Subject: Driverless vehicle for axle drive assembly

Hello,

We equip plants that build electric axle drives at separate assembly islands. We need a driverless floor vehicle (an AGV) that carries one drive on a removable pallet from island to island. Two plants are waiting, so the first vehicles should be with their fitters this year; after that we expect to take 60 a year. We aim at a build cost of about 45,000 dollars each, and can't pay for large tools before the first plants have proved it.

Today's drive weighs about 110 kg; please allow for 300 kg on the pallet. The islands work with the drive's shaft axis 793 mm above the floor. The drive stands on three bosses with 12.5 mm holes: two lie 188 mm either side of the axis and 3 mm below it, the third is under the axis, 137 mm below it and 252 mm further back. Station grippers lift the drive from below at four places and must not touch its housing. The pallet must fit only one way round.

Our aisles are 1.8 m wide. The vehicle has to turn on the spot there and also move sideways into a station. It may be 1.55 m long and 0.95 m wide, and should do 1 m/s loaded. The halls are dry. Floors have edges and dips of up to 4 mm, and carry at most 700 kg for vehicle and load together. We don't want wires or tape in the floor.

It works 7 hours on a 48 V battery. Our chargers touch two contacts on one side, 205 mm above the floor and 90 mm apart. The battery must also come out at floor level without taking covers off.

Fitters walk beside it all day, so ISO 3691-4 applies, and it has to notice a person on any side.

Regards

## Design

## What the brief comes down to

Sideways travel and turning on the spot decide the running gear. The 700 kg floor limit leaves 400 kg for the vehicle with its pallet and fixture. The load cases are 300 kg on the pallet, a 4 mm edge taken from rest, and an emergency stop at full speed.

## Moving sideways with few motors

| Running gear | Result |
|---|---|
| Two fixed drive wheels at mid-length, castors | Cheapest, but can't move sideways |
| Four steered drive wheels | Moves every way; eight motors |
| Two steered drive wheels on the centre line, four castors | Moves every way; six wheels to keep on an uneven floor |
| Two steered drive wheels on one diagonal, two castors on the other | Moves every way; four motors, four wheels |

The last one wins. The steering axes are 770 mm apart along the vehicle and 360 mm across. Turning on the spot needs atan(385/180) = 65° of steering and sideways travel 90°. The range is ±100°, with rubber-like stops at 105°.

The battery gets the middle bay, between the wheel modules. On the deck it would have only 126 mm under the pallet, and the beams would close its way out to the side. In the bay it is a drawer that runs out 660 mm, away from the charger.

## Keeping four wheels on the floor

On rigid wheels a 4 mm dip can lift a drive wheel, so all four are sprung. Each module slides on two 20 mm hardened poles. A 425 N/mm polyurethane spring and two 15 N/mm coils make 455 N/mm; the bought castors have 400 N/mm. A 4 mm floor error then shifts about 430 × 4 / 4 = 430 N per wheel, less than the lightest estimated wheel load of 530 N. The coils follow a wheel into a dip once the stiff spring is free.

The wheel hangs 156 mm from the poles, so the bushes are 198 mm apart. At the heaviest estimated wheel load, 1.86 kN, each pair bears 1.86 × 156 / 198 = 1.47 kN. At a friction coefficient of 0.1 that is 0.29 kN, which doesn't jam the slide.

## Torque at wheel and steering

| Axis | Need | Motor and gearing | Reducer |
|---|---|---|---|
| Traction, 200 mm wheel | 1.86 kN × 28 mm = 52 N m to climb a 4 mm edge | 1.27 N m × 25 = 32 N m, 28 after losses; limited to 60 peak | 40 N m, 64 peak |
| Steering | about 0.7 × 1.86 kN × 50 mm / 4 = 16 N m at standstill | 0.32 N m × 160 = 51 N m, 40 after losses; limited to 100 peak | 18 N m × 4 = 72, 116 peak |

A laden castor of 1.38 kN needs 1.38 × 22 / 58.5 = 0.52 kN to mount the edge; two drives give 0.56 kN rated and 1.2 kN at peak, which also covers rolling resistance. The 2 N m motor brakes hold 2 × 2 × 25 / 0.1 = 1,000 N, so 620 kg stops from 1.2 m/s in about 0.45 m, plus reaction time.

The traction reducer sits inside the hollow axle. The hub runs on its own two bearings, so the reducer carries torque only. The fork hangs from a crossed-roller ring, which takes load and tilting moment in 22 mm of height.

## Seeing a person on any side

The scanners look through a slot 84 to 115 mm above the floor. With two at opposite corners, the frame would shade a strip some 70 mm outside the bumper at the far end of each side. Four are fitted, and the frame's sides are set in to 331 mm from the middle at that height. Their shadows then meet 402 mm out, inside the bumper's 408. A 1 mm weld error moves that point by about 8 mm, more than the 6 mm to spare, so it is to be measured on every frame. The same scanners and a gyro do the navigation, so the floor stays bare.

## Carrying the drive at 793 mm

Two slotted beams on the deck carry the pallet, whose top is 592 mm high. Three supports, 198, 198 and 64 mm tall, bring the bosses to their heights. A 16 mm and a 20 mm pin let the pallet on one way only. Adapters screwed to the drive give the gripper four acetal pads.

Pallet and deck are aluminium: in steel they would add about 74 + 21 = 95 kg, and 620 kg would become 715.

## Making 60 a year without large tools

| Pieces | Material | Process | What it asks of the shape |
|---|---|---|---|
| Frame walls, floor, bulkheads | S235 | laser, folding, welding | threads cut after welding |
| Fork, steering disk, supports | S235 | milling | plate thicknesses |
| Module plates, pallet, adapter plates and wings | 6061-T6 | milling | few set-ups |
| Steering gears | 16MnCr5 | hobbing, case-hardening | module 2 throughout |
| Axle; hub | C45; ductile iron | turning | hub seats in one chucking |
| Corner covers | ABS | pressure forming, routing | draft, round edges |
| Upper panels, skirts, beams | 6063-T6 | extrusion | constant sections |
| Straight bumpers | HDPE | extrusion | holes drilled after |
| Corner skirts and bumpers, gear guards | PA12 | powder printing | none from a tool |
| Trays, vented panels | 5052-H32 | laser, some folding | flat or simple folds |

The cost aim settles the covers. At 120 of each hand a year, forming is estimated at about 70 dollars apiece against 170 moulded. Side and end upper panels share one extrusion.

Motors, reducers, bearings, castors, polyurethane springs, slides, scanners, cells and controllers are bought.

## Cables that turn with the wheel

The traction motor's two cables rise through the steering bore, held by a rubber plug, and run in a free loop to a clamp. At about 595 mm free length they twist 105 / 0.595 = 176° a metre at the stops, so they must be torsion-rated. Trunk cables lie on a rail between the end bays.

## Building and servicing it

1. Weld, tap and coat the frame.
2. Build the wheel modules on the bench. Lift them in from below; each hangs on two dowels while its four M10 screws go in.
3. Fit castors, trays and harness, then deck, bumper, scanners and skin.
4. Fit beams and end rails, run in the battery drawer, and set on the pallet.

The controllers come out upward through one deck hatch. A wheel module leaves downward, with the vehicle raised.

## Check against the brief

| Target | Verdict |
|---|---|
| 300 kg on the pallet | drives sized for it; structure to be load-tested |
| Axis at 793 mm | met with today's drive: 592 + 198 + 3 mm; about 1 mm lower at 300 kg, so the islands' tolerance must be asked |
| Three bosses, gripper, pallet one way | met: 12 mm pins, four pads, two pin sizes |
| Turn in 1.8 m | met: 1.56 m over the corner blocks |
| Sideways travel | met: ±100° |
| 1.55 × 0.95 m | met: 1.378 m over the end rails, 0.822 m over the eye bolts |
| 1 m/s | met: 3000 / 60 / 25 × 0.628 m = 1.26 m/s, limited to 1.2 |
| 4 mm edges and dips | to be tested; the loads and torques above allow it |
| 700 kg | 320 + 300 = 620 kg, estimated; to be weighed |
| No wires or tape | met |
| 7 h at 48 V | 350 W × 7 h = 2.45 kWh of 2.88 when new, but an aged battery at 80% has 2.30: it needs a charge during the shift or larger cells; mean power to be tested |
| Charging contacts | met: 205 mm high, 90 mm apart |
| Battery out at floor level | met: its front is part of the drawer; the latches take a square key |
| ISO 3691-4, person on any side | open: the aisle leaves 0.49 m a side, under the standard's 0.5, so zones and speeds must be agreed with the buyer; risk assessment to be done, then to be tested |
| 45,000 dollars, no large tools | not costed; formed covers, printed corners, shared extrusions and four motors serve it; quotes to be gathered before release |
| First vehicles this year | not shown; lead times to be asked |

Weak spots that stay open:

- At the middle of each end, the scanners miss a wedge about 20 mm deep outside the bumper. A 70 mm leg reaches out of it; the test piece must prove that.
- Without a pallet, a 1 kN sideways stop is estimated to just unload one castor. If the weighed loads confirm it, it needs weaker brakes or ballast.
- The eye bolts stand 3 mm further out than the side bumpers, so they meet a flat wall first. They must be unscrewed after lifting, or sit deeper.
- The torsion loop has little to spare: choose a cable rated above 176° a metre, or lengthen the loop.
- A new tyre may need up to 38 kN to press on, so the workshop's press must be sized for that.
- The end bays are open to the floor, which suits dry halls only.

design.py (build123d, millimetres) builds the pieces and their assembly, and ends with product, the parts list, where each made piece names the folder of its shop programs. Its other words: bodies: what moves as one, the first standing still; joins: how the copies of a body hold; joints: a tree, each at 0 in the pose drawn; rolls: how it runs on the floor; cables: drawn only; order: each copy with the way it comes from, and how far; show: about six seconds of the product at work; along: threaded on before the wire is fixed; prop: only held or worked on; carries: the load of its use; yearly: how many are made in a year; spec: the ratings, loads, sizes and flows of such a product; tools: tool points with their payload. Part 1 of 6:

FILE: design.py
"""Low assembly AGV with two steered wheel modules, carrying an electric axle drive on a pallet."""
import functools
import math

from build123d import *


# ---------------------------------------------------------------- Sizes
# x runs across the vehicle and y along it. An inset is measured inward from the covers' widest line.
HALF_X, HALF_Y, CORNER_R = 403, 635, 120
CORNER_X, CORNER_Y = HALF_X - CORNER_R, HALF_Y - CORNER_R
SEAM_X, SEAM_Y, SKIRT_SEAM_X, SKIRT_SEAM_Y, SEAM = 117, 301, 201, 347, 1.6
SLOT_LOW, SLOT_HIGH, PANEL_LOW, WAIST, PANEL_HIGH, TOP = 84, 115, 155, 172, 253, 422
PANEL_IN, LEG_IN, WALL_IN, FLANGE_IN, SHELL = 46, 48, 51, 66, 3
FLANK = [(10, WAIST), (-1, 348, 45), (13, 372, 6), (13, 385, 6), (28, 408, 80), (44, TOP)]  # inset, height, radius
UNDERSIDE = (4, 273)
REVEAL_TOP, REVEAL_RAKE, REVEAL_FLARE, SKIRT_RAKE = 20, 0.85, 1.26, 0.6
SCOOPS = [(5.5, [(196, 348, 18), (62, 186, 14), (-120, 186, 70), (-200, 300, 30), (-200, 360, 18), (196, 360, 18)]),
          (5, [(192, 348, 26), (110, 250, 18), (-58, 250, 18), (-130, 292, 18), (-178, 342, 18), (-178, 360, 18), (192, 360, 18)])]  # depth; along the corner, height, blend
SCOOP_HIGH = SCOOPS[0][1][-1][1]
GROOVE_LOW, GROOVE_HIGH, LAMP_LOW, LENS_IN, LENS_T = 371, 383, 334, 17, 3
LAMP_TIP_X, LAMP_HEEL_X, LAMP_HEEL_Y, LAMP_TAIL_Y = 254, 306, 513, 454
LAMP_ROWS, LAMP_PITCH = (374, 345), 14
STRIP_IN, LED_STRIP, LED = 24, (8, 1.5), (5, 1.6)  # the floor of the lamp's recess; width and height of the strip on it, and of one LED
LAMP_DRAFT, COVER_PULL = 3, 1  # the lamp recess's ceiling rises outward so that the cover leaves its forming tool
RECESS_R, RECESS_BACK_R, LENS_POSTS = 3, 6.4, [(-45, 359.5), (25, 359.5), (95, 360)]  # the sheet lies round the floor's edge; the lens is bonded by three posts
TRIM_LAND, TRIM_R = 2, 7  # what the router leaves of a recess's floor behind the lower panel, and the corner under the lug
BOARD_T, BOARD_R = 1.6, 3
SKIRT_LIP = [(6, SLOT_HIGH), (11, 129, 2)]
SKIRT_COVE = [(PANEL_IN - 2, 135, 17), (PANEL_IN - 2, PANEL_LOW - 0.5), (LEG_IN, PANEL_LOW - 0.5)]
BUMPER = [(9, SLOT_LOW), (-3, SLOT_LOW, 8), (-6, 68, 14), (25, 37, 8), (46, 37, 2), (46, SLOT_LOW - 5, 2), (9, SLOT_LOW - 5)]
BUMPER_WALL, BUMPER_SCREW_IN = 4, 34
CHEVRON, CHEVRON_PITCH, CHEVRON_ROWS = (20, 6, 3.5), 11, (169, 192, 215, 238)  # height, sweep, slot
STOP_X, STOP_Y, STOP_Z, STOP_HOLE = -128, -298, 202, 22.3
EYE_Y, EYE_Z, PANEL_SCREW_X, PANEL_SCREW_Z = 256, 229, 94, 233
KEY_Z, KEY_PORT, KEY_BEZEL, SERVICE_X, SERVICE_Z, SERVICE_PORT = 202, 28, (24, 36, 1.5), 160, 194, (12, 32)
CONTACT_Y, CONTACT_Z, CONTACT_FRAME, CONTACT_PLATE, CONTACT_PLUG = 45, 205, (80, 90), (54, 68), (52, 64)
CONTACT_HOLES, CONTACT_STUD, FRAME_SCREW, FRAME_PIN, FRAME_T = (34, 46), -17, 33, 39, 10  # the pin keeps a frame the right way up
LEG_LOW_EDGE, LUG_Z, SKIRT_LEG_Z, SKIRT_TAB_Z, TOP_SCREW_IN, LUG = 245, 240, 161, 182, 52, 10  # hidden fixings; the top screws come out past the beams
SIDE_LEG_Y, END_LEG_X, SKIRT_TAB_X, SKIRT_TAB_Y = (-312, -225, 225, 312), (-105, 105), 219, 420
COVER_TOP_X, COVER_TOP_Y, SIDE_TOP_Y, END_TOP_X = (160, 225), (330, 410), (-250, 0, 250), (-80, 80)

# Welded frame
WALL_X, WALL_Y, WALL_T, CHAMFER = HALF_X - WALL_IN, HALF_Y - WALL_IN, 4, 817  # corner walls lie on |x| + |y| = CHAMFER
CHAMFER_OUT = (CHAMFER - CORNER_X - CORNER_Y) / math.sqrt(2)
FLOOR_T, FLOOR_IN, DECK_T, DECK_IN, WALL_FLANGE, LAP = 5, 9, 10, 47, 36, 34
DECK_TOP = TOP - SHELL
DECK_LOW = DECK_TOP - DECK_T
BULKHEAD_Y, BULKHEAD_T, BAY_HIGH = 200, 10, 280
BAY_HALF = BULKHEAD_Y - BULKHEAD_T
SLOT_ANGLE, SLOT_WALL_Y = (25, 40), (204, 488)  # at the scanners' height the sides are set in, so that their shadows meet inside the bumper
SLOT_WALL_X, WALL_LOW = WALL_X - SLOT_ANGLE[0] + WALL_T, SLOT_LOW + SLOT_ANGLE[1]
SILL, SILL_Z, DRAWER_SILL_H = (406, 35, 6), 104, 25  # the drawer's sill passes out through the scanner slot
SHELF_T, SHELF_X, TRAY_BAR_X, TRAY_BAR_Z = 6, 125, 250, 276
DECK_SCREWS = [(sx * (WALL_X - 24), y, DECK_TOP) for sx in (-1, 1) for y in (-420, -255, -85, 85, 255, 420)]
BULKHEAD_SCREWS = [(x, BULKHEAD_T / 2 - BULKHEAD_Y, DECK_TOP) for x in (-250, -180, -110, 180)]  # the deck takes the wheel module's moment from the bulkhead's top
HATCH_X, HATCH_Y, HATCH_LAP, HATCH_T, OPENINGS = 228, 520, 14, 3, (170, 220)  # one lid over the three bays; a bridge stays over each bulkhead
HATCH_SCREWS = [(side * (HATCH_X + HATCH_LAP / 2), y, DECK_TOP + HATCH_T) for side in (-1, 1) for y in (-450, -150, 150, 450)]
HARNESS_PORT, CORNER_PORT_Z, ANTENNA_Z, DECK_PORT, PORT_D = (66, 368), 280, 246, (190, -552), 26
HARNESS_RAIL, HARNESS_SCREW_X, TIE_Y = (56, 464), 34, (180, 220)  # the trunk cables lie side by side on this rail, from one end bay to the other
TROUGH, TROUGH_Z, TROUGH_SCREW_X = (424, 36, 16, 1.5), (318, 368), (-200, 0, 200)  # length, width, lip, sheet; floor and screws
FAN_X, FAN_Z, FAN_HOLES, STRAP_AT = 52, 200, 50, (0, 113)
SCANNER_OUT, SCANNER_TOP, SCANNER_SCREW_Z, SCANNER_SOCKETS, SCANNER_WELL = 41, 175, 208, ((9, 24), (-9, 24)), 88

# Wheel module, about its steering axis: x along the wheel's axle, y toward the bulkhead
MODULE_X, MODULE_Y = 180, 385
WHEEL_D, WHEEL_W, HUB_D = 200, 50, 140
AXLE_Z = WHEEL_D / 2
HUB_BEARING, HUB_BEARING_X, HUB_OUT, HUB_IN = (70, 100, 16), (-35, 3), -44, 26
FORK_X, FORK_T, FORK_HALF, AXLE_PILOT, AXLE_CIRCLE, FLANGE_CIRCLE = 37, 16, 68, 86, 102, 118
REDUCER_X, REDUCER_CIRCLE, MOTOR_X, MOTOR_CIRCLE, TRACTION_RATIO = -33, 52, 50, 70, 25
DISK_LOW, FORK_TOP, DISK_TOP, FORK_SCREW_Y = 204, 206, 220, (-56, -34, 34, 56)
RING, RING_Z, RING_CIRCLES, RING_HOLES, RING_SINK = (80, 165, 22), 222, (97, 148), 10, (9.5, 5.4)  # crossed roller ring RU124
MOUNT_LOW, MOUNT_TOP, BACK_Y, BACK_T, BACK_HALF, GROOVE = 236, 256, 112, 15, 84, 3
MODULE_M, GEAR_TEETH, IDLER_TEETH, PINION_TEETH, BACKLASH, GEAR_LINE = 2, 80, 25, 20, 0.12, 139.5
GEAR_Z, GEAR_W, STEER_FACE, STEER_CIRCLE, STEER_MOTOR_Z, STEER_MOTOR_CIRCLE, STEER_RATIO = 262, 16, 246, 44, 172, 46, 40
STEER_RANGE, STEER_STOP, LUG_HALF, BUFFER_R, BUFFER_D, BUFFER_L = 100, 105, 12, 102, 24, 30
POLE_D, POLE_PLAY, POLE_X, POLE_Y, TRAVEL, BUFFER_T = 20, 0.04, 50, 156, 10, 3
SUPPORT_T, SUPPORT_Z, SUPPORT_END, MOUNT_SCREW_X, BUSH_D = 25, (170, 368), 176, (-73, -22, 22, 73), 26  # the bushes ride in the supports, 198 apart for the wheel's overhang of 156
BLOCK_LOW, BLOCK_HIGH, BLOCK_HALF, BLOCK_FRONT, EAR_X, EAR_T = 274, 355, 76, 131, 114, 15
BLOCK_BACK = MODULE_Y - BULKHEAD_Y
BLOCK_SCREWS, BLOCK_DOWELS, POLE_SCREW_Z = [(x, z) for x in (-100, 100) for z in (300, 340)], [(-20, 315), (20, 315)], (292, 338)
SPRING_D, SPRING_WIRE, SPRING_COILS, SPRING_FREE = 44, 5, 7, 94  # 15 N/mm each: with the module's weight they keep 0.8 kN on a wheel that runs through a dip
LOAD_SPRING, GUIDE_PIN_D = (13.5, 40, 80), 12  # ISO 10069 bore, outside and free length; at 425 N/mm it is as stiff as a castor, so the wheel takes its share of every payload
SEAT_LOW, SEAT_FLANGE, SEAT_D = SUPPORT_Z[0] + SUPPORT_T, (46, 3), 32
SPRING_LOW = SEAT_LOW + SEAT_FLANGE[1]
SPRING_FITTED = BLOCK_LOW - SPRING_LOW
FLANGE_END, PINION_KEYWAY = -66, (4, 7.8)  # keyway to DIN 6885 for a 12 shaft
SPLINE_TEETH, SHAFT_SPLINE, HUB_SPLINE = 18, ((7.04, 1.78), (7.92, 0.76)), ((7.2, 1.66), (8, 0.74))  # DIN 5480 W16 x 0.8: radius and width at root and tip; the flanks bear 45 MPa at 60 N m
HUB_SEAT, IDLER_SEAT, TYRE_FIT, TYRE_GROOVE = 99.98, 27.98, 0.18, (137.6, 2.2)  # bearing seats M7; a snap ring keeps the tyre on its rim
TRACTION_LEADS, LEAD_X, PLUG_Z, PLUG_T = ((5, 7), (-6, 5)), 12, 262, 10  # across and diameter of the two cables in the steering bore
STEERING_LEADS, LEAD_Y, HOLDER_T, HOLDER_SCREWS = ((-126, 6), (-142, 5)), 20, 6, [(-108, 49), (-126, 63)]
GUARD_TOP, GUARD_WALL, GUARD_SCREW_R = 282, 2, 93
ENCODER_RING, ENCODER_SPIGOT, ENCODER_PIN = (70, 84, 5), (69.98, 4), (0, -38.5)  # the ring is centred on the gear's ground spigot and clocked by a pin, opposite the head
ENCODER_R, ENCODER_GAP, ENCODER_HEAD_H, ARM_T, ARM_HALF, ARM_FOOT = 40, 0.6, 8.4, 6, 16, 90
ENCODER_ARM_Z = GEAR_Z + GEAR_W + ENCODER_RING[2] + ENCODER_GAP + ENCODER_HEAD_H
CASTOR_X, CASTOR_Y, CASTOR_H, CASTOR_D, CASTOR_TRAIL, CASTOR_HOLES = 215, 400, 165, 125, 40, (105, 80)
CASTOR_PLATE, SHIM_T = (135, 110, 6), 2  # the shim is picked from 0 to 4 thick on wheel scales, and takes up the weldment's error
CASTOR_TOP = CASTOR_H - SHIM_T
CASTOR_LOW = CASTOR_TOP - CASTOR_PLATE[2]
CASTOR_PIVOT, CASTOR_SWING, CASTOR_LEVER = (-35, 70), (-2, 7.5), 42  # the sprung arm gives 400 N/mm at the wheel, 2.6 down and 10 up
CASTOR_SPRING_D, CASTOR_SPRING_Y, CASTOR_SPRING_Z = 40, (-74, -42), CASTOR_PIVOT[1] + CASTOR_LEVER

# Battery drawer and trays
SLIDE, SLIDE_Z, SLIDE_WEB, SLIDE_SCREW_X, RUNNER_SCREW_X = (630, 19, 53), 119, 2, (-270, -140, 140, 270), (-270, -110, 50, 210)
DRAWER_STROKE = 660  # toward -x, away from the charger, until the lid is clear of the skin; the slides lock there, and their levers let the drawer right out onto a trolley
CASE_X, CASE_LOW, CASE_T, CASE_TOP, CASE_LIP, CASE_SCREW_X, CASE_SCREW_Z = (SILL[2] - SLOT_WALL_X, 250), 90, 2, LEG_LOW_EDGE - 5, 86, (-265, -40, 185), 164
CASE_HALF, LINER_T = BAY_HALF - SLIDE[1] + CASE_T, 1  # 11 mm of air lie between the capped terminals and the lid's liner
DRAWER_SILL_Y, DRAWER_PILLAR_Y, DRAWER_PILLAR_Z, DRAWER_PILLAR_L = 70, 130, (184, 226), HALF_X - LEG_IN + CASE_X[0]
DRAWER_LEG_Y, DRAWER_LEG_Z, SHORT_SKIRT_Y = (-165, 0, 165), 163, (SKIRT_SEAM_Y + BAY_HALF) / 2
LATCH_Y, LATCH_Z, LATCH_GRIP, LATCH_CAM, LATCH_SLOT = 163, 205, 19, (35, 18, 4), (12, 175, 220)  # the cam's reach, width and thickness; it turns 8 deep into a slot of the bulkhead
PLUG_FLANGE, PLUG_BRACKET = (10, 14), (84, 50, 4)  # from the socket's face; the bracket's width, foot and sheet
CELL, CELL_X, CELL_FEET, TERMINAL_Y, LINK = (150, 300, 120), (-236, -82, 72), (100, 160), 115, (182, 26, 3)
CELL_LOW = CASE_LOW + CASE_T
TERMINAL_Z = CELL_LOW + CELL[2] + 5
TRAY_T, MAIN_TRAY, MAIN_TRAY_Z, MOUNT_Y = 3, (560, 352), 299, 150
END_TRAY, PILLAR_H, PILLARS = (20, 275, -522, -212), 80, [(x, y) for x in (150, 262) for y in (-485, -235)]
END_TRAY_Z = CASTOR_H + SHELF_T + PILLAR_H
FOOT_T, CLAMP, CLAMP_AT, CLAMP_BOLT, CLAMPED = 3, (15, 164, 10), (38, -340), 72, (5, 7, 6, 5, 4)  # the clamp grips the module's five cables
SIGNAL_BOARD, SIGNAL_HOLES, SIGNAL_AT, STANDOFF = (100, 80), (90, 70), (77, -466), 12

# Beams, end rails and pallet
BEAM_X, BEAM_Y, BEAM_LOW, BEAM_TOP, BEAM_FOOT = (266, 346), 590, 431, 548, 246
BEAM_SLOTS, BEAM_RECESS, BEAM_PORTS = (447, 536), (471, 514), [(x, z) for x in (276, 327) for z in (462, 522)]
UNDER_BEAMS, CLIP_AT, CLIP_OUT, CLIP_SCREW, PLATE_SLOTS = (TOP + BEAM_LOW) / 2, (298, 444), 8, 11, ((250, 265), (335, 344), 454)
STRIP_Y, BEAM_SCREW_Y = 456, (-420, -255, -85, 85, 255, 420)
END_PLATE_T, APRON_T, RAIL_END, RAIL_HALF, RAIL_Z, LEG_LOW, LEG_T = 8, 2, 689, 254, (499, 517), 470, 10
END_FACE, RAIL_LEG = BEAM_Y + END_PLATE_T, LEG_T - APRON_T
RAIL_BOLT_X, RAIL_BOLT_Z = (-239, -145, -50, 50, 145, 239), 482
RAIL_NOTCHES, APRON_TABS = [(-30, 24), (84, 132)], [(-249, -33), (27, 81), (135, 167), (187, 249)]
GUIDE_X, GUIDE_W, GUIDE_Z, GUIDE_BOLTS, GUIDE_BOLT_Z, GLAND_Y = 313, 116, (516, 544), (-37, 37), 503, 626
SENSOR_Y, SENSOR_Z, SENSOR_D, SENSOR_L, SENSOR_BORE, GLAND_L = 672, sum(GUIDE_Z) / 2, 18, 40, 18.25, 20  # smooth barrels, flush with both flanks of a corner block
LEAD_CHANNEL, CLAMP_SLOT, CHANNEL_LOW = 28, (80, 12), SENSOR_Z - 6  # an open T from the gland to both barrels
SENSOR_LID, SENSOR_LID_Y, SENSOR_LID_SCREWS, SENSOR_PAD = (88, 76, 3), 646, [(x, y) for x in (-34, 34) for y in (-8, 28)], (72, 10, 2.5)  # the lid squeezes its pad 0.5 onto the barrels
SIDE_PLATE_T, SIDE_PLATE_Y, SIDE_PLATE_BOLTS = 6, (508, 551), (518, 576)
READER, READER_AT, READER_SCREW_Y, READER_SCREW_Z = (42, 82, 50), (-467, 528), (-490, -446), 508  # across, along, high
ANCHOR_AT, ANCHOR_OUT = (-528.5, 440), 16
FITTING, FITTING_Y, FITTING_BOLT_Z, FITTING_SINK = (24, 40, 76), 569, (478, 528), 4.5
LINK_X, LINK_SCREWS = 116, [(98, 506), (134, 506)]
PALLET, PALLET_TOP, PALLET_POCKETS = (632, 932), 592, [(-428, -190), (-90, 428)]
ROUND_PIN_D, SLOT_PIN_D, PIN_PLAY, PIN_SHANK, PIN_X, PIN_Y = 16, 20, 0.1, 12.04, 297, 400  # two sizes, so that the pallet goes on one way only
PIN_SLOT, PIN_DEPTH = (24, SLOT_PIN_D + 0.1), 26  # along the line of the pins, it takes 2 mm of error in their pitch
HEAD_AT, HEAD_L, TRANSPONDER = (PIN_X, -448), 28, (20, 2.5)  # the reader's head stands in the beam, under the pallet's transponder
SLEEVES, SLEEVE_L = {5: 7, 6: 8.2, 8: 10.5, 10: 16}, 10  # steel sleeves carry the screws' load through plastic
NOSE, NOSE_BOLT_X, NOSE_BOLT_Z, TAG, TAG_Y = (168, 104, 44), 34, 580, (94, 34), (7, 103)
REST, REST_AT, REST_BOLT, REST_SINK = (20, 72, 24), (280, -156), 24, 7

# The carried drive and its fixture
DRIVE_Z, DRIVE_FRONT, GEARBOX_Y, MOTOR_END = 793, -302, (-268, -120), 160
DRIVE_PLUG = (182, -196, 748)
STAND_T, STAND_W, STAND_BOLT = 25, 86, 26
FRONT_STAND, REAR_STAND = (188, -140, 790), (0, 112, 656)  # x, y, top
CRADLE_Y, CRADLE_T, CRADLE_R, CRADLE_BOLTS = -264, 20, (136, 182), (200, 340)
WING_Z, WING_BOLTS, PAD_AT = (770, 792, 824, 868), [(150, -254), (171, -254)], (155, -326)
JAW_X, JAW_Y, JAW_T, JAW_H, JAW_BOLT, JAW_GRIP = 146, -342, 16, 25, 26, 8
KNOB = (10.5, 26, 20)  # the black collar under a rear adapter's front screw: bore, outside, length
BOW_Y, BOW_T, BOW_BOLTS, BOW_EYE = -296, 10, [(150, 836), (150, 857)], (-84, 944)
REAR_ADAPTER_X, REAR_BOLTS, REAR_WING_Z, REAR_PAD = (172, 202), [(14, 862), (144, 862)], (722, 744), (232, 100)
REAR_WING_BOLTS, TONGUE_Z, TONGUE_BOLTS, PAD_BOLT = (10, 80, 160), (764, 786), (150, 172), 20

# Standard screws: pitch, clearance hole, cap head, button head, countersunk head, key
THREADS = {3: (0.5, 3.4, 5.5, 5.7, 6.72, 2.5), 4: (0.7, 4.5, 7, 7.6, 8.96, 3), 5: (0.8, 5.5, 8.5, 9.5, 11.2, 4), 6: (1, 6.6, 10, 10.5, 13.44, 5),
           8: (1.25, 9, 13, 14, 17.92, 6), 10: (1.5, 11, 16, 17.5, 22.4, 8), 12: (1.75, 13.5, 18, 21, 26.88, 10)}
WASHERS, CLINCH_NUTS = {5: (5.3, 10, 1), 6: (6.4, 12, 1.6), 8: (8.4, 16, 1.6), 10: (10.5, 20, 2)}, {4: (5.4, 7.9, 2), 5: (6.4, 8.7, 2), 6: (8.7, 11, 4)}  # hole, outside, height
LOCK_NUT_H = {4: 5, 10: 11.4}
UP, DOWN, EAST, WEST, NORTH, SOUTH = (0, 0, 1), (0, 0, -1), (1, 0, 0), (-1, 0, 0), (0, 1, 0), (0, -1, 0)
DIAGONAL = (math.sqrt(0.5), -math.sqrt(0.5), 0)
CUT, KEEP = Mode.SUBTRACT, Mode.INTERSECT
BASED = (Align.CENTER, Align.CENTER, Align.MIN)


# ---------------------------------------------------------------- Features
def facing(point, way):
    """A place at the point, with its z along the way."""
    return Location(Plane(Vector(point), x_dir=EAST if abs(way[2]) > 0.99 else Vector(UP).cross(Vector(way)), z_dir=way))


def polar(r, angle):
    return r * math.cos(math.radians(angle)), r * math.sin(math.radians(angle))


def circle_of(d, count, start=0):
    return [polar(d / 2, start + k * 360 / count) for k in range(count)]


def corners(w, h, x=0, y=0):
    return [(x + sx * w / 2, y + sy * h / 2) for sx in (-1, 1) for sy in (-1, 1)]


def level(points, z):
    return [(x, y, z) for x, y in points]


def figure(points):
    """A sketch through (u, v) or (u, v, corner radius)."""
    with BuildSketch() as sketch:
        turn = sum(a[0] * b[1] - a[1] * b[0] for a, b in zip(points, [*points[1:], points[0]]))
        Polygon(*[p[:2] for p in points[::1 if turn > 0 else -1]], align=None)
        for u, v, *radius in points:
            if radius and radius[0] > 0:
                fillet(sketch.vertices().sort_by_distance((u, v, 0))[0], radius[0])
    return sketch.sketch


def beside(points, by, closed=False):
    """The line through the points, moved to its right; corner radii follow."""
    moved, count = [], len(points)
    for k, point in enumerate(points):
        here = Vector(point[:2])
        ways = [(here - Vector(points[k - 1][:2])).normalized()] if k or closed else []
        ways += [(Vector(points[(k + 1) % count][:2]) - here).normalized()] if k < count - 1 or closed else []
        a, b = (Vector(w.Y, -w.X) for w in (ways[0], ways[-1]))
        spot = here + (a + b) * (by / (1 + a.dot(b)))
        radius = max(point[2] + math.copysign(1, ways[0].cross(ways[-1]).Z) * by, 0.5) if len(point) > 2 else 0
        moved.append((spot.X, spot.Y, radius))
    return moved


def prism(sketch, axis, start, end, mode=Mode.ADD):
    """Extrudes a sketch along "x" (drawn in y, z), "y" (drawn in x, z) or "z"."""
    plane = {"x": Plane.YZ.offset(start), "y": Plane.XZ.offset(-start), "z": Plane.XY.offset(start)}[axis]
    sketch = figure(sketch) if isinstance(sketch, list) else sketch
    return extrude(plane * sketch, amount=end - start, dir={"x": EAST, "y": NORTH, "z": UP}[axis], mode=mode)


def oblong(u0, u1, v0, v1, r=0):
    return [(u0, v0, r), (u1, v0, r), (u1, v1, r), (u0, v1, r)]


def centred(w, h, r=0, u=0, v=0):
    return oblong(u - w / 2, u + w / 2, v - h / 2, v + h / 2, r)


def mirrored(points):
    """A symmetric outline from its right half."""
    return [*points, *[(-p[0], *p[1:]) for p in reversed(points)]]


def block(x0, x1, y0, y1, z0, z1, r=0, mode=Mode.ADD):
    prism(oblong(x0, x1, y0, y1, r), "z", z0, z1, mode)


def turned(profile, mode=Mode.ADD):
    """Revolves (radius, z) about z."""
    revolve(Plane.XZ * figure(profile), Axis.Z, mode=mode)


def rods(points, d, length, way=UP, mode=Mode.ADD):
    with Locations(*[facing(p, way) for p in points]):
        Cylinder(d / 2, length, align=BASED, mode=mode)


def holes(points, d, depth, way=DOWN):
    rods(points, d, depth, way, CUT)


def cones(points, wide, narrow, way=DOWN):
    with Locations(*[facing(p, way) for p in points]):
        Cone(wide / 2, narrow / 2, (wide - narrow) / 2, align=BASED, mode=CUT)


def seats(points, d, depth, way=DOWN):
    """Reamed or bored holes with a lead-in."""
    holes(points, d, depth, way)
    cones(points, d + 1, d, way)


def clear(points, size, depth, way=DOWN):
    holes(points, THREADS[size][1], depth, way)


def sunk(points, size, depth, way=DOWN):
    clear(points, size, depth, way)
    cones(points, THREADS[size][4], THREADS[size][1], way)


def counterbored(points, size, depth, sink, way=DOWN):
    clear(points, size, depth, way)
    holes(points, THREADS[size][2] + 1.5, sink, way)


def sleeved(points, size, depth, way=DOWN):
    holes(points, SLEEVES[size], depth, way)


def clinched(points, size, depth, way=DOWN):
    holes(points, CLINCH_NUTS[size][0], depth, way)


def tapped(points, size, grip, way=DOWN):
    """Blind threads for a screw that goes in by grip."""
    pitch = THREADS[size][0]
    holes(points, size, grip + 2 * pitch, way)
    holes(points, round(size - pitch + 0.01, 1), grip + 5 * pitch, way)


def teeth(count):
    """Involute spur teeth of 20 degrees, one of them on +x."""
    pitch_r, pressure = MODULE_M * count / 2, math.radians(20)
    base, tip, root = pitch_r * math.cos(pressure), pitch_r + MODULE_M, pitch_r - 1.25 * MODULE_M
    roll = lambda r: math.tan(a := math.acos(min(base / r, 1))) - a
    half = lambda r: math.degrees((math.pi * MODULE_M / 2 - BACKLASH) / (2 * pitch_r) + roll(pitch_r) - roll(r))
    radii = [max(base, root) + (tip - max(base, root)) * f for f in (0, 0.15, 0.4, 0.7, 1)]
    edges, step = [], 360 / count
    for k in range(count):
        for side in (-1, 1):
            edges.append(Edge.make_spline([Vector(polar(r, k * step + side * half(r))) for r in radii]))
            if base > root:
                edges.append(Edge.make_line(polar(root, k * step + side * half(root)), polar(base, k * step + side * half(root))))
        edges.append(Edge.make_three_point_arc(*(polar(tip, k * step + side * half(tip)) for side in (-1, 0, 1))))
        edges.append(Edge.make_three_point_arc(*(polar(root, k * step + a) for a in (half(root), step / 2, step - half(root)))))
    return Face(Wire(edges))


# ---------------------------------------------------------------- Skin
# Corner pieces are drawn at the corner (+x, -y); straight pieces about their middle, with the inset along +y and their length along x.
def round_corner(section, from_x, from_y):
    """A section in (inset, height), carried from the side round the corner to the end."""
    face = figure([(HALF_X - p[0], *p[1:]) for p in section]).face()
    start, axis = Plane.XZ.offset(CORNER_Y) * face, Axis((CORNER_X, -CORNER_Y, 0), DOWN)
    with BuildPart() as band:
        revolve(start, axis, 90)
        if from_y < CORNER_Y:
            extrude(start, amount=CORNER_Y - from_y, dir=NORTH)
        if from_x < CORNER_X:
            extrude(start.rotate(axis, 90), amount=CORNER_X - from_x, dir=WEST)
    return band.part


def on_corner(along, inset, z):
    """The point at a distance along the outline from the corner's middle: toward the side if positive."""
    bend = CORNER_R * math.pi / 4
    angle = math.degrees(max(-bend, min(bend, along)) / CORNER_R) - 45
    x, y = polar(CORNER_R - inset, angle)
    return Vector(CORNER_X + x + min(along + bend, 0), -CORNER_Y + y + max(along - bend, 0), z)


def inset_of(point):
    return CORNER_R - math.hypot(max(point.X - CORNER_X, 0), max(-point.Y - CORNER_Y, 0))


def on_diagonal(out, across, z):
    return Vector(CORNER_X, -CORNER_Y, z) + Vector(DIAGONAL) * out + Vector(UP).cross(Vector(DIAGONAL)) * across


@functools.cache
def flank_inset(z):
    line = figure([*FLANK, (CORNER_R, TOP), (CORNER_R, WAIST)]).face().outer_wire()
    return min(v.X for v in line.intersect(Edge.make_line((-9, z), (CORNER_R - 1, z))).vertices()) if WAIST < z < TOP else FLANK[0 if z <= WAIST else -1][0]


def scoop_depth(along, z):
    """The two shallow terraces under the lamp."""
    total = 0
    for depth, outline in SCOOPS:
        inside = min(((b[1] - a[1]) * (along - a[0]) - (b[0] - a[0]) * (z - a[1])) / math.dist(a[:2], b[:2]) / a[2] for a, b in zip(outline, [*outline[1:], outline[0]]))
        share = max(0, min(1, inside))
        total += depth * share * share * (3 - 2 * share)
    return total


def cover_body(wall):
    """The cover's outer body, or with a wall the room inside it."""
    flank = beside([(FLANK[0][0], WAIST - wall), *FLANK[1:-1], (*FLANK[-1], 4), (FLANGE_IN + 30 + wall, TOP)], wall)
    return round_corner([*flank, (FLANGE_IN + 30 + wall, WAIST - wall)], SEAM_X + SEAM / 2 - wall, SEAM_Y + SEAM / 2 - wall)


def scoop(wall):
    """What the terraces take out of that body: their floor, or the back of a wall on it, drawn outward along the diagonal."""
    rows, stations, first, last, low, high = 30, 48, -210, 210, WAIST - 6, GROOVE_LOW - 2
    levels = [low + (high - low) * k / rows for k in range(rows + 1)]
    alongs = [first + (last - first) * k / stations for k in range(stations + 1)]
    surface = functools.partial(Face.make_surface_from_array_of_points, min_deg=3, max_deg=3)
    floor = surface([[on_corner(s, flank_inset(z) + scoop_depth(s, z) - 1 - max(z - SCOOP_HIGH, 0) / 2, z) for s in alongs] for z in levels], tol=0.2)
    if wall:
        behind = math.copysign(wall, -floor.normal_at(0.5, 0.5).dot(Vector(DIAGONAL)))
        shares = [k / (2 * stations) for k in range(2 * stations + 1)]
        floor = surface([[floor.position_at(u, v) + floor.normal_at(u, v) * behind for v in shares] for u in shares[::2]], tol=0.1)
    return Solid.extrude(floor, Vector(DIAGONAL) * 40)


def reveal_edge(inset, z):
    """How far past the upper panel's seam the recess of a lower panel reaches."""
    return REVEAL_TOP + REVEAL_RAKE * (PANEL_HIGH - max(z, WAIST)) - SKIRT_RAKE * max(WAIST - z, 0) + REVEAL_FLARE * (PANEL_IN - inset)


def reveal_roof(inset):
    return PANEL_HIGH + (PANEL_IN - inset) * (UNDERSIDE[1] - PANEL_HIGH) / (PANEL_IN - UNDERSIDE[0])


def at_faces(past_seam, inset, z):
    """The same point on the side and on the end of a corner piece."""
    return Vector(HALF_X - inset, -SEAM_Y - past_seam, z), Vector(SEAM_X + past_seam, inset - HALF_Y, z)


def reveals(wall, low=WAIST - 10):
    """The flared recesses of side and end in a cover."""
    tools = []
    for face in (0, 1):
        rims = []
        for inset in (-5, LEG_IN + wall):
            roof, grow = reveal_roof(inset) + 1.1 * wall, 1.8 * wall
            rim = [(-80, low), (reveal_edge(inset, WAIST) + REVEAL_RAKE * (WAIST - low) + grow, low), (reveal_edge(inset, roof) + grow, roof, 14 + wall), (-80, roof)]
            plane = Plane(at_faces(0, inset, 0)[face], x_dir=(SOUTH, EAST)[face], z_dir=(WEST, SOUTH)[face])
            rims.append((plane * figure(rim)).face().outer_wire())
        tools.append(Solid.make_loft(rims, ruled=True))
    return tools


def lamp_band(outer, inner, grow, tail):
    """The lamp's pointed outline between two insets; with a tail it runs on as the light groove."""
    low, high, over = LAMP_LOW - grow, GROOVE_HIGH + grow, GROOVE_HIGH + 1
    from_side = [(-LAMP_HEEL_Y, LAMP_LOW, 20), (-HALF_Y - 20, LAMP_LOW), (-HALF_Y - 20, over)]
    from_side += [(20 - SEAM_Y, over), (20 - SEAM_Y, GROOVE_LOW), (-LAMP_TAIL_Y, GROOVE_LOW, 12)] if tail else [(-LAMP_TAIL_Y, over), (-LAMP_TAIL_Y, GROOVE_LOW)]
    from_end = [(HALF_X + 20, LAMP_LOW), (LAMP_HEEL_X, LAMP_LOW, 20), (LAMP_TIP_X - 13, over, 6), (HALF_X + 20, over)]
    with BuildPart() as band:
        add(round_corner([(outer, low - 5), (inner, low - 5), (inner, high), (outer, high + (inner - outer) * math.tan(math.radians(LAMP_DRAFT)))], LAMP_TIP_X - 40, SEAM_Y - 15))
        prism(beside(from_side, -grow, closed=True), "x", 0, HALF_X + 30, KEEP)
        prism(beside(from_end, -grow, closed=True), "y", -HALF_Y - 30, 0, KEEP)
    return band.part


LEDS = [*[(k * LAMP_PITCH, LAMP_ROWS[0]) for k in range(-7, 11)], *[(k * LAMP_PITCH, LAMP_ROWS[1]) for k in range(-4, 7)], (-84, 362), (-71, 353)]  # along the corner, height
LAMP_LEAD = on_corner(0, STRIP_IN, LAMP_ROWS[1])
TAIL_LEAD = (on_corner(133, STRIP_IN, LAMP_ROWS[0]), on_corner(170, STRIP_IN, (GROOVE_LOW + GROOVE_HIGH) / 2))
COVER_LUGS = at_faces(LUG, LEG_IN, LUG_Z)
REVEAL_TRIM = [(-LUG, LUG_Z - LUG, 0), (reveal_edge(LEG_IN, LUG_Z - LUG) - TRIM_LAND, LUG_Z - LUG, TRIM_R),
               (reveal_edge(LEG_IN, WAIST) + REVEAL_RAKE * LUG - TRIM_LAND, WAIST - LUG, 0), (-LUG, WAIST - LUG, 0)]  # past the seam, height, radius
COVER_SCREWS = [*[(x, TOP_SCREW_IN - HALF_Y, TOP) for x in COVER_TOP_X], *[(HALF_X - TOP_SCREW_IN, -y, TOP) for y in COVER_TOP_Y]]
SKIRT_TABS = (Vector(HALF_X - LEG_IN, -SKIRT_TAB_Y, SKIRT_TAB_Z), Vector(SKIRT_TAB_X, LEG_IN - HALF_Y, SKIRT_TAB_Z))


def cover_skin(body, low=WAIST - 10):
    """A body with the cover's terraces and recesses."""
    with BuildPart() as skin:
        add(body)
        add(scoop(0), mode=CUT)
        add([*reveals(0, low), floor_rounded(lamp_band(-6, STRIP_IN, 0, tail=True), STRIP_IN, RECESS_R)], mode=CUT)
    return skin.part


def floor_rounded(tool, floor, radius):
    """A recess with the edges of its floor, at this inset, rounded."""
    with BuildPart() as recess:
        add(tool)
        edges = [edge for face in recess.faces() if abs(inset_of(face.position_at(0.5, 0.5)) - floor) < 0.01 for edge in face.edges()]
        fillet([edge for edge in edges if edges.count(edge) == 1], radius)
    return recess.part


@functools.cache
def cover_shell():
    """Pressure-formed sheet, trimmed. It leaves its hollow tool along the diagonal, raised by COVER_PULL."""
    with BuildPart() as room:
        add(cover_body(SHELL))
        add(scoop(SHELL), mode=CUT)
        add(reveals(SHELL), mode=CUT)
        add(floor_rounded(lamp_band(-5, STRIP_IN + SHELL, SHELL + 0.2, tail=True), STRIP_IN + SHELL, RECESS_BACK_R), mode=CUT)
    with BuildPart() as cover:
        add(cover_skin(cover_body(0)))
        add(room.part, mode=CUT)
        block(0, HALF_X - FLANGE_IN, FLANGE_IN - HALF_Y, 0, WAIST - 1, TOP + 1, CORNER_R - FLANGE_IN, CUT)
        prism([(-SEAM_Y - u, z, r) for u, z, r in REVEAL_TRIM], "x", WALL_X - 1, HALF_X, CUT)
        prism([(SEAM_X + u, z, r) for u, z, r in REVEAL_TRIM], "y", -HALF_Y, 1 - WALL_Y, CUT)
    return cover.part


@functools.cache
def make_corner_cover_right():
    with BuildPart() as cover:
        add(cover_shell())
        for spot, way in zip(COVER_LUGS, (WEST, NORTH)):
            sunk([spot], 4, SHELL, way)
        clear(COVER_SCREWS, 4, SHELL)
        holes(TAIL_LEAD, 5, SHELL, WEST)
        holes([LAMP_LEAD + Vector(DIAGONAL)], 7, SHELL + 2, tuple(-Vector(DIAGONAL)))
    return cover.part


def other_hand(piece):
    with BuildPart() as twin:
        mirror(piece, Plane.YZ)
    return twin.part


def make_corner_cover_left():
    return other_hand(make_corner_cover_right())


def at_leds(inset, places=LEDS):
    return [facing(on_corner(s, inset, z), tuple(on_corner(s, 0, z) - on_corner(s, 1, z))) for s, z in places]


@functools.cache
def make_corner_lens_right():
    with BuildPart() as lens:
        with Locations(*at_leds(LENS_IN + 1, LENS_POSTS)):
            Cylinder(4, 4 * (STRIP_IN - LENS_IN))
        add(round_corner(oblong(LENS_IN + 1, STRIP_IN, LAMP_LOW, GROOVE_HIGH), LAMP_TIP_X, LAMP_TAIL_Y), mode=KEEP)
        add(lamp_band(LENS_IN, LENS_IN + LENS_T, -0.3, tail=False))
        with Locations(*at_leds(LENS_IN + 1.5)):
            Cylinder(3.5, 2.5, align=BASED)
    return lens.part


def make_corner_lens_left():
    return other_hand(make_corner_lens_right())


@functools.cache
def make_corner_lamp_right():
    """A strip that bends sideways too, with an LED behind each boss of the lens."""
    (width, thick), (upper, lower) = LED_STRIP, LAMP_ROWS
    view = Plane(on_diagonal(0, 0, 0), x_dir=Vector(UP).cross(Vector(DIAGONAL)), z_dir=DIAGONAL)
    outline = [(144, upper + width / 2), (-115, upper + width / 2), (-64, lower - width / 2), (91, lower - width / 2), (91, lower + width / 2), (-58, lower + width / 2), (-87, upper - width / 2), (144, upper - width / 2)]
    with BuildPart() as lamp:
        add(round_corner(oblong(STRIP_IN - thick, STRIP_IN, LAMP_LOW, GROOVE_HIGH), LAMP_TIP_X - 10, LAMP_TAIL_Y))
        extrude(view * figure([(view.to_local_coords(on_corner(s, STRIP_IN, z)).X, z) for s, z in outline]), amount=CORNER_R, dir=DIAGONAL, mode=KEEP)
        with Locations(*at_leds(STRIP_IN - thick + 0.5)):
            Cylinder(LED[0] / 2, LED[1] + 0.5, align=BASED)
    return lamp.part


def make_corner_lamp_left():
    return other_hand(make_corner_lamp_right())


def light_strip(length):
    with BuildPart() as strip:
        Box(length, GROOVE_HIGH - GROOVE_LOW - 0.6, LENS_T, align=BASED)
    return strip.part


def make_tail_light_bar():
    """A rib on its back stands on the groove's floor."""
    length = LAMP_TAIL_Y - SEAM_Y - SEAM
    with BuildPart() as bar:
        add(light_strip(length))
        prism(centred(length, GROOVE_HIGH - GROOVE_LOW - 2 * RECESS_R), "z", LENS_IN + LENS_T - STRIP_IN, 0)
    return bar.part


def make_end_light_guide():
    return light_strip(2 * SEAM_X - SEAM)


def make_light_bar():
    return light_strip(2 * SEAM_Y - SEAM)


def upper_section():
    """One extrusion for the upper panels of sides and ends."""
    floor = LENS_IN + LENS_T
    face = [(LEG_IN, LEG_LOW_EDGE), (LEG_IN, reveal_roof(LEG_IN), 0.5), (*UNDERSIDE, 4), FLANK[1], (FLANK[2][0], GROOVE_LOW, 3.5), (floor, GROOVE_LOW),
            (floor, GROOVE_HIGH), (FLANK[3][0] - 1, GROOVE_HIGH, 0.5), FLANK[4], (*FLANK[5], 4), (FLANGE_IN, TOP)]
    back = beside(face, SHELL)
    return figure([*face, *[p[:2] if p[2] < 1 else p for p in reversed(back)]])


def upper_panel(half, tops):
    with BuildPart() as panel:
        prism(upper_section(), "x", -half + SEAM / 2, half - SEAM / 2)
        clear([(x, TOP_SCREW_IN, TOP) for x in tops], 4, SHELL)
        if half == SEAM_Y:
            holes([(20 - half, LENS_IN + LENS_T, (GROOVE_LOW + GROOVE_HIGH) / 2)], 7, SHELL, NORTH)
    return panel.part


def make_upper_side_panel():
    return upper_panel(SEAM_Y, SIDE_TOP_Y)


def make_upper_end_panel():
    return upper_panel(SEAM_X, END_TOP_X)


def skirt_section():
    (lip, low), edge = SKIRT_LIP
    return figure([(WALL_IN - 1, low), (lip, low, 0.5), edge, *SKIRT_COVE, (LEG_IN, WAIST - 1), (WALL_IN, WAIST - 1), (WALL_IN, PANEL_LOW - 4), (PANEL_IN + 1, PANEL_LOW - 4),
                   (PANEL_IN + 1, 132.5, 17), (13.5, 126.4, 1), (10.5, low + SHELL, 1), (WALL_IN - 1, low + SHELL)])


def skirt(half, legs):
    with BuildPart() as part:
        prism(skirt_section(), "x", -half + SEAM / 2, half - SEAM / 2)
        sunk([(x, LEG_IN, SKIRT_LEG_Z) for x in legs], 4, SHELL, NORTH)
    return part.part


def make_side_skirt():
    return skirt(SKIRT_SEAM_Y, SIDE_LEG_Y)


def make_short_skirt():
    """On each side of the battery drawer"""
    return skirt((SKIRT_SEAM_Y - BAY_HALF) / 2, [y - SHORT_SKIRT_Y for y in SIDE_LEG_Y if y > 0])


def make_drawer_skirt():
    """It rides on the drawer's panel"""
    with BuildPart() as part:
        prism(skirt_section(), "x", -BAY_HALF + SEAM / 2, BAY_HALF - SEAM / 2)
        clear([(x, LEG_IN, DRAWER_LEG_Z) for x in DRAWER_LEG_Y], 4, SHELL, NORTH)
    return part.part


def make_end_skirt():
    return skirt(SKIRT_SEAM_X, END_LEG_X)


def skirt_coves(wall):
    """The straight skirts' cove, running out into the corner skirt under the reveals."""
    section = [(-8, 126), SKIRT_LIP[1][:2], *SKIRT_COVE, (LEG_IN, WAIST + 5), (-8, WAIST + 5)]
    if wall:
        section = [(-8, 123), (11, 126), (PANEL_IN + 1, 132.5, 17), (PANEL_IN + 1, PANEL_LOW - 4), (WALL_IN + 1, PANEL_LOW - 4), (WALL_IN + 1, WAIST + 5), (-8, WAIST + 5)]
    tools = []
    for face, (axis, start, end) in enumerate((("y", -CORNER_Y, 0), ("x", 0, CORNER_X + 20))):
        spots = [at_faces(reveal_edge(inset, z) + 1.7 * wall, inset, z)[face] for inset, z in ((0, WAIST), (PANEL_IN, WAIST), (0, SLOT_HIGH))]
        normal = (spots[1] - spots[0]).cross(spots[2] - spots[0])
        with BuildPart() as cove:
            prism([((HALF_X - p[0], p[0] - HALF_Y)[face], *p[1:]) for p in section], axis, start, end)
            split(bisect_by=Plane(spots[0], z_dir=normal * math.copysign(1, normal.dot(Vector((NORTH, WEST)[face])))), keep=Keep.TOP)
        tools.append(cove.part)
    return tools


@functools.cache
def make_corner_skirt_right():
    high, scanner = WAIST - 0.5, on_diagonal(CHAMFER_OUT + SCANNER_OUT, 0, SLOT_HIGH)
    face = [*SKIRT_LIP[:1], SKIRT_LIP[1][:2], (16, 133, 8), (13, high)]
    with BuildPart() as room:
        add(round_corner([(10.5, SLOT_HIGH + SHELL), (13.5, 126.4), (19, 131), (16, high + 2), (WALL_IN + 5, high + 2), (WALL_IN + 5, SLOT_HIGH + SHELL)], SKIRT_SEAM_X - 5, SKIRT_SEAM_Y - 5))
        add(skirt_coves(SHELL), mode=CUT)
    with BuildPart() as part:
        add(round_corner([*face, (WALL_IN, high), (WALL_IN, SLOT_HIGH)], SKIRT_SEAM_X + SEAM / 2, SKIRT_SEAM_Y + SEAM / 2))
        add([*skirt_coves(0), room.part], mode=CUT)
        holes([scanner], 64, SHELL, UP)
        prism(oblong(-SKIRT_TAB_Y - 8, -SKIRT_TAB_Y + 8, SLOT_HIGH + 1, SKIRT_TAB_Z + 8), "x", WALL_X, HALF_X - LEG_IN)
        prism(oblong(SKIRT_TAB_X - 8, SKIRT_TAB_X + 8, SLOT_HIGH + 1, SKIRT_TAB_Z + 8), "y", LEG_IN - HALF_Y, -WALL_Y)
        for spot, way in zip(SKIRT_TABS, (WEST, NORTH)):
            sunk([spot], 4, SHELL, way)
    return part.part


def make_corner_skirt_left():
    return other_hand(make_corner_skirt_right())


BUMPER_ROOM = beside([(5, SLOT_LOW - 1), *BUMPER[1:6], (5, SLOT_LOW - 5)], -BUMPER_WALL)[1:]
BUMPER_ROOM = [(5, SLOT_LOW - BUMPER_WALL, 0.5), (BUMPER_ROOM[0][0], SLOT_LOW - BUMPER_WALL, 3), *BUMPER_ROOM[1:]]
SIDE_BUMPER_Y, END_BUMPER_X = (-450, -225, 0, 225, 450), (-220, 0, 220)

CORNER_BUMPER_SCREWS = [on_corner(along, BUMPER_SCREW_IN, SLOT_LOW - FLOOR_T - BUMPER_WALL) for along in (-75, 75)]


def bumper_section():
    return figure(BUMPER) - figure(BUMPER_ROOM)


def bumper_holes(spots):
    holes(spots, SLEEVES[5] + 0.3, BUMPER_WALL, UP)
    holes([(x, y, BUMPER[3][1]) for x, y, _ in spots], 13, 2 * BUMPER_WALL, UP)


def bumper(half, screws):
    with BuildPart() as part:
        prism(bumper_section(), "x", -half + 0.6, half - 0.6)
        bumper_holes([(x, BUMPER_SCREW_IN, SLOT_LOW - FLOOR_T - BUMPER_WALL) for x in screws])
    return part.part


def make_side_bumper():
    return bumper(CORNER_Y, SIDE_BUMPER_Y)


def make_end_bumper():
    return bumper(CORNER_X, END_BUMPER_X)


def make_corner_bumper():
    with BuildPart() as part:
        add(round_corner(BUMPER, CORNER_X, CORNER_Y))
        add(round_corner(BUMPER_ROOM, CORNER_X - 1, CORNER_Y - 1), mode=CUT)
        bumper_holes(CORNER_BUMPER_SCREWS)
    return part.part


PANEL_TOP = reveal_roof(LEG_IN) - 0.6


def lower_panel(seam, rounds, windows, side=0):
    """A vented panel in x and height, or its part on one side of the drawer. rounds: (x, z, hole, plain land); windows: (x, z, width, height, plain width, plain height)."""
    edge = lambda z: seam + reveal_edge(LEG_IN, z) - 1.5
    high, (tall, sweep, slot), inner = PANEL_TOP, CHEVRON, BAY_HALF + SEAM / 2
    half, vents = [(edge(PANEL_LOW), PANEL_LOW, 2), (edge(WAIST), WAIST, 0), (edge(high), high, 13)], []
    outline = [(side * x, z, r) for x, z, r in [*half, (inner, high, 2), (inner, PANEL_LOW, 2)]] if side else mirrored(half)
    for z in CHEVRON_ROWS:
        reach = int((min(edge(z - tall / 2), edge(z + tall / 2)) - 9) / CHEVRON_PITCH)
        for x in range(-reach * CHEVRON_PITCH, reach * CHEVRON_PITCH + 1, CHEVRON_PITCH):
            gap = lambda u, v: (max(abs(x - u) - (sweep + slot) / 2, 0), max(abs(z - v) - tall / 2, 0))
            if all(math.hypot(*gap(u, v)) > land / 2 for u, v, _, land in rounds) and all(gap(u, v)[0] > w / 2 or gap(u, v)[1] > h / 2 for u, v, _, _, w, h in windows):
                vents.append((x - (sweep + slot) / 2, z))
    with BuildPart() as panel:
        with BuildSketch():
            add(figure(outline))
            with Locations(*[(x, z) for x, z in vents if not side or side * (x + (sweep + slot) / 2) > inner + 9]):
                Polygon((0, -tall / 2), (slot, -tall / 2), (slot + sweep, 0), (slot, tall / 2), (0, tall / 2), (sweep, 0), align=None, mode=CUT)
            for x, z, d, _ in rounds:
                with Locations((x, z)):
                    Circle(d / 2, mode=CUT)
            for x, z, w, h, _, _ in windows:
                add(figure(centred(w, h, min(w / 4, 6), x, z)), mode=CUT)
        extrude(amount=LEG_IN - PANEL_IN)
    return panel.part


SIDE_ROUNDS = [(STOP_Y, STOP_Z, STOP_HOLE, 44), (-EYE_Y, EYE_Z, 13.5, 30), (EYE_Y, EYE_Z, 13.5, 30)]


def make_lower_side_panel():
    return lower_panel(SEAM_Y, SIDE_ROUNDS[:2], [], side=-1)


def make_short_side_panel():
    return lower_panel(SEAM_Y, SIDE_ROUNDS[2:], [], side=1)


def make_drawer_panel():
    """The battery drawer's front, between those two; it carries the handle, the latches and the isolator"""
    thick = LEG_IN - PANEL_IN
    with BuildPart() as panel:
        block(SEAM / 2 - BAY_HALF, BAY_HALF - SEAM / 2, PANEL_LOW, PANEL_TOP, 0, thick, 2)
        holes([(side * LATCH_Y, LATCH_Z, thick) for side in (-1, 1)], STOP_HOLE, thick)
        holes([(-ISOLATOR_AT[0], ISOLATOR_AT[1], thick)], 32, thick)
        clear([*[(x - ISOLATOR_AT[0], ISOLATOR_AT[1], thick) for x in UNIT_SCREW_Y], *[(x, DRAWER_LEG_Z, thick) for x in DRAWER_LEG_Y]], 4, thick)
        clear([*[(y, z, thick) for _, y, z in DRAWER_PILLARS], *handed([(*HANDLE_AT, thick)])], 6, thick)
    return panel.part


def make_contact_panel():
    screws = [(y + side * FRAME_SCREW, CONTACT_Z, 3.4, 8) for y in (-CONTACT_Y, CONTACT_Y) for side in (-1, 1)]
    pins = [(y, CONTACT_Z + FRAME_PIN, 4.5, 8) for y in (-CONTACT_Y, CONTACT_Y)]
    return lower_panel(SEAM_Y, SIDE_ROUNDS + screws + pins, [(y, CONTACT_Z, CONTACT_PLUG[0] + 0.6, CONTACT_PLUG[1] + 0.6, *CONTACT_FRAME) for y in (-CONTACT_Y, CONTACT_Y)])


def make_lower_end_panel():
    rounds = [(STOP_X, STOP_Z, STOP_HOLE, 44), (0, KEY_Z, KEY_PORT, 36), *[(x, PANEL_SCREW_Z, 11, 20) for x in (-PANEL_SCREW_X, PANEL_SCREW_X)]]
    return lower_panel(SEAM_X, rounds, [(SERVICE_X, SERVICE_Z, *SERVICE_PORT, SERVICE_PORT[0] + 6, SERVICE_PORT[1] + 6)])


def make_contact_frame():
    with BuildPart() as frame:
        prism(centred(*CONTACT_FRAME, 20), "z", 0, FRAME_T)
        fillet(frame.edges().group_by(Axis.Z)[-1], 2)
        prism(centred(*CONTACT_PLUG, 6), "z", -8, 0)
        prism(centred(CONTACT_PLATE[0] + 0.6, CONTACT_PLATE[1] + 0.6, 9.3), "z", 3, FRAME_T, CUT)
        prism(centred(22, 33, 6, 0, CONTACT_STUD + 5.5), "z", -8, 3, CUT)
        holes(level(corners(*CONTACT_HOLES), 3), 3, 11)
        tapped([(x, 0, 0) for x in (-FRAME_SCREW, FRAME_SCREW)], 3, 6, UP)
        holes([(0, FRAME_PIN, FRAME_T)], 4, FRAME_T)
    return frame.part


def make_contact_plate():
    with BuildPart() as plate:
        prism(centred(*CONTACT_PLATE, 9), "z", 0, 6)
        sunk(level(corners(*CONTACT_HOLES), 6), 3, 6)
        sunk([(0, CONTACT_STUD, 6)], 8, 6)
        holes([(0, CONTACT_STUD + 13, 6)], 2.5, 6)
    return plate.part


# ---------------------------------------------------------------- Beams, end rails and pallet
# A beam is drawn on the +x side, the pieces of an end at -y.
BEAM_SCREWS = [(BEAM_FOOT + 9, y, BEAM_LOW + 8) for y in BEAM_SCREW_Y]
BEAM_END_SCREWS = [(side * x, -END_FACE, z) for side in (-1, 1) for x, z in BEAM_PORTS]
RAIL_BOLTS = [(x, -END_FACE - LEG_T, RAIL_BOLT_Z) for x in RAIL_BOLT_X]
GUIDE_SCREWS = [(side * GUIDE_X + x, -END_FACE - LEG_T, GUIDE_BOLT_Z) for side in (-1, 1) for x in GUIDE_BOLTS]
READER_SCREWS = [(BEAM_X[1] - 9, y, READER_SCREW_Z) for y in READER_SCREW_Y]
HEAD_LEAD = (BEAM_X[1] - 9, sum(READER_SCREW_Y) / 2, READER_SCREW_Z)
CLIP_SCREWS = [(side * CLIP_AT[0] + x, -END_FACE, CLIP_AT[1]) for side in (-1, 1) for x in (-CLIP_SCREW, CLIP_SCREW)]
FITTING_SCREWS = [(BEAM_X[1] + SIDE_PLATE_T + FITTING[0], FITTING_Y, z) for z in FITTING_BOLT_Z]


def beam_section():
    inner, outer = BEAM_X
    low, high = BEAM_RECESS
    slot = lambda z: [(outer, z - 4, 0.5), (outer - 4, z - 4), (outer - 4, z - 8), (outer - 11, z - 8, 1), (outer - 11, z + 8, 1), (outer - 4, z + 8), (outer - 4, z + 4), (outer, z + 4, 0.5)]
    with BuildSketch() as section:
        add(figure([(BEAM_FOOT, BEAM_LOW, 1), (outer, BEAM_LOW, 2), *slot(BEAM_SLOTS[0]), (outer, low, 1), (outer - 5, low + 8, 12), (outer - 5, high, 1), (outer, high, 1),
                    *slot(BEAM_SLOTS[1]), (outer, BEAM_TOP, 2), (inner, BEAM_TOP, 2), (inner, BEAM_LOW + 8, 2), (BEAM_FOOT, BEAM_LOW + 8, 1)]))
        add(figure([(inner + 4, BEAM_LOW + 4, 3), (outer - 15, BEAM_LOW + 4, 3), (outer - 15, low - 8), (outer - 9, low + 2, 2), (outer - 9, high + 2, 2), (outer - 15, high + 7),
                    (outer - 15, BEAM_TOP - 8, 3), (inner + 4, BEAM_TOP - 8, 3)]), mode=CUT)
        with Locations(*BEAM_PORTS):
            Circle(7)
            Circle(2.5, mode=CUT)
    return section.sketch


def make_beam():
    """With 8 mm slots; the two beams are the same piece, turned end for end."""
    with BuildPart() as beam:
        prism(beam_section(), "y", -BEAM_Y, BEAM_Y)
        for side, way in ((-1, NORTH), (1, SOUTH)):
            holes([(x, side * BEAM_Y, z) for x, z in BEAM_PORTS], 6, 14, way)
        clear(BEAM_SCREWS, 6, 8)
        seats([(PIN_X, PIN_Y, BEAM_TOP)], 12, 8)
        clear(READER_SCREWS, 5, 4, EAST)
        holes([(BEAM_X[0], y, z) for _, y, z in READER_SCREWS], 13, 4, EAST)
        holes([(*HEAD_AT, BEAM_TOP)], SENSOR_D, 8)
        holes([HEAD_LEAD], 7, 4, EAST)
    return beam.part


def make_beam_spacer():
    with BuildPart() as strip:
        block(BEAM_FOOT, HALF_X - FLANGE_IN - 1, -STRIP_Y, STRIP_Y, DECK_TOP, BEAM_LOW, 3)
        clear([(x, y, BEAM_LOW) for x, y, _ in BEAM_SCREWS], 6, BEAM_LOW - DECK_TOP)
    return strip.part


def make_end_plate():
    outer, inner = GUIDE_X + GUIDE_W / 2 - 3, GUIDE_X - GUIDE_W / 2 - 3
    with BuildPart() as plate:
        prism(mirrored([(inner, LEG_LOW + 1), (inner, BEAM_LOW, 2), (BEAM_X[1] + SIDE_PLATE_T, BEAM_LOW, 2), (BEAM_X[1] + SIDE_PLATE_T, LEG_LOW + 1), (outer, LEG_LOW + 1, 2),
                        (outer, BEAM_TOP, 2), (inner + 5, BEAM_TOP, 2), (inner + 5, RAIL_Z[1] - 1)]), "y", -END_FACE, -BEAM_Y)
        for left, right in RAIL_NOTCHES:
            prism(oblong(left, right, BEAM_LOW, RAIL_Z[0] - 5, 4), "y", -END_FACE, -BEAM_Y, CUT)
        for left, right in PLATE_SLOTS[:2]:
            for side in (-1, 1):
                prism(oblong(side * left, side * right, BEAM_LOW - 5, PLATE_SLOTS[2], 2), "y", -END_FACE, -BEAM_Y, CUT)
        sunk(BEAM_END_SCREWS, 6, END_PLATE_T, NORTH)
        holes(CLIP_SCREWS, 3, END_PLATE_T, NORTH)
        sunk([(x, -END_FACE, z) for x, z in LINK_SCREWS], 4, END_PLATE_T, NORTH)
        holes([(x, -END_FACE, z) for x, _, z in RAIL_BOLTS + GUIDE_SCREWS], 8, END_PLATE_T, NORTH)
    return plate.part


def make_apron():
    edge = [(APRON_TABS[0][0], RAIL_Z[1] - 2, 2)]
    for (left, right), above in zip(APRON_TABS, (RAIL_Z[0] - 5, RAIL_Z[0] - 5, LEG_LOW + 2, RAIL_Z[1] - 2)):
        edge += [(left, edge[-1][1])] * (len(edge) > 1) + [(left, BEAM_LOW + 1, 1), (right, BEAM_LOW + 1, 1), (right, above)]
    with BuildPart() as apron:
        prism(edge, "y", -END_FACE - APRON_T, -END_FACE)
        clear([(x, -END_FACE, z) for x, _, z in RAIL_BOLTS], 8, APRON_T, SOUTH)
    return apron.part


def make_end_rail():
    back = -END_FACE - APRON_T
    with BuildPart() as rail:
        block(-RAIL_HALF, RAIL_HALF, -RAIL_END, back, *RAIL_Z)
        fillet(rail.edges().group_by(Axis.Y)[0].filter_by(Axis.X).sort_by(Axis.Z)[-1], 3)
        block(-RAIL_HALF, RAIL_HALF, back - RAIL_LEG, back, LEG_LOW, RAIL_Z[0])
        for left, right in RAIL_NOTCHES:
            block(left, right, back - RAIL_LEG, back, LEG_LOW, RAIL_Z[0] - 5, mode=CUT)
        sleeved(RAIL_BOLTS, 8, RAIL_LEG, NORTH)
    return rail.part
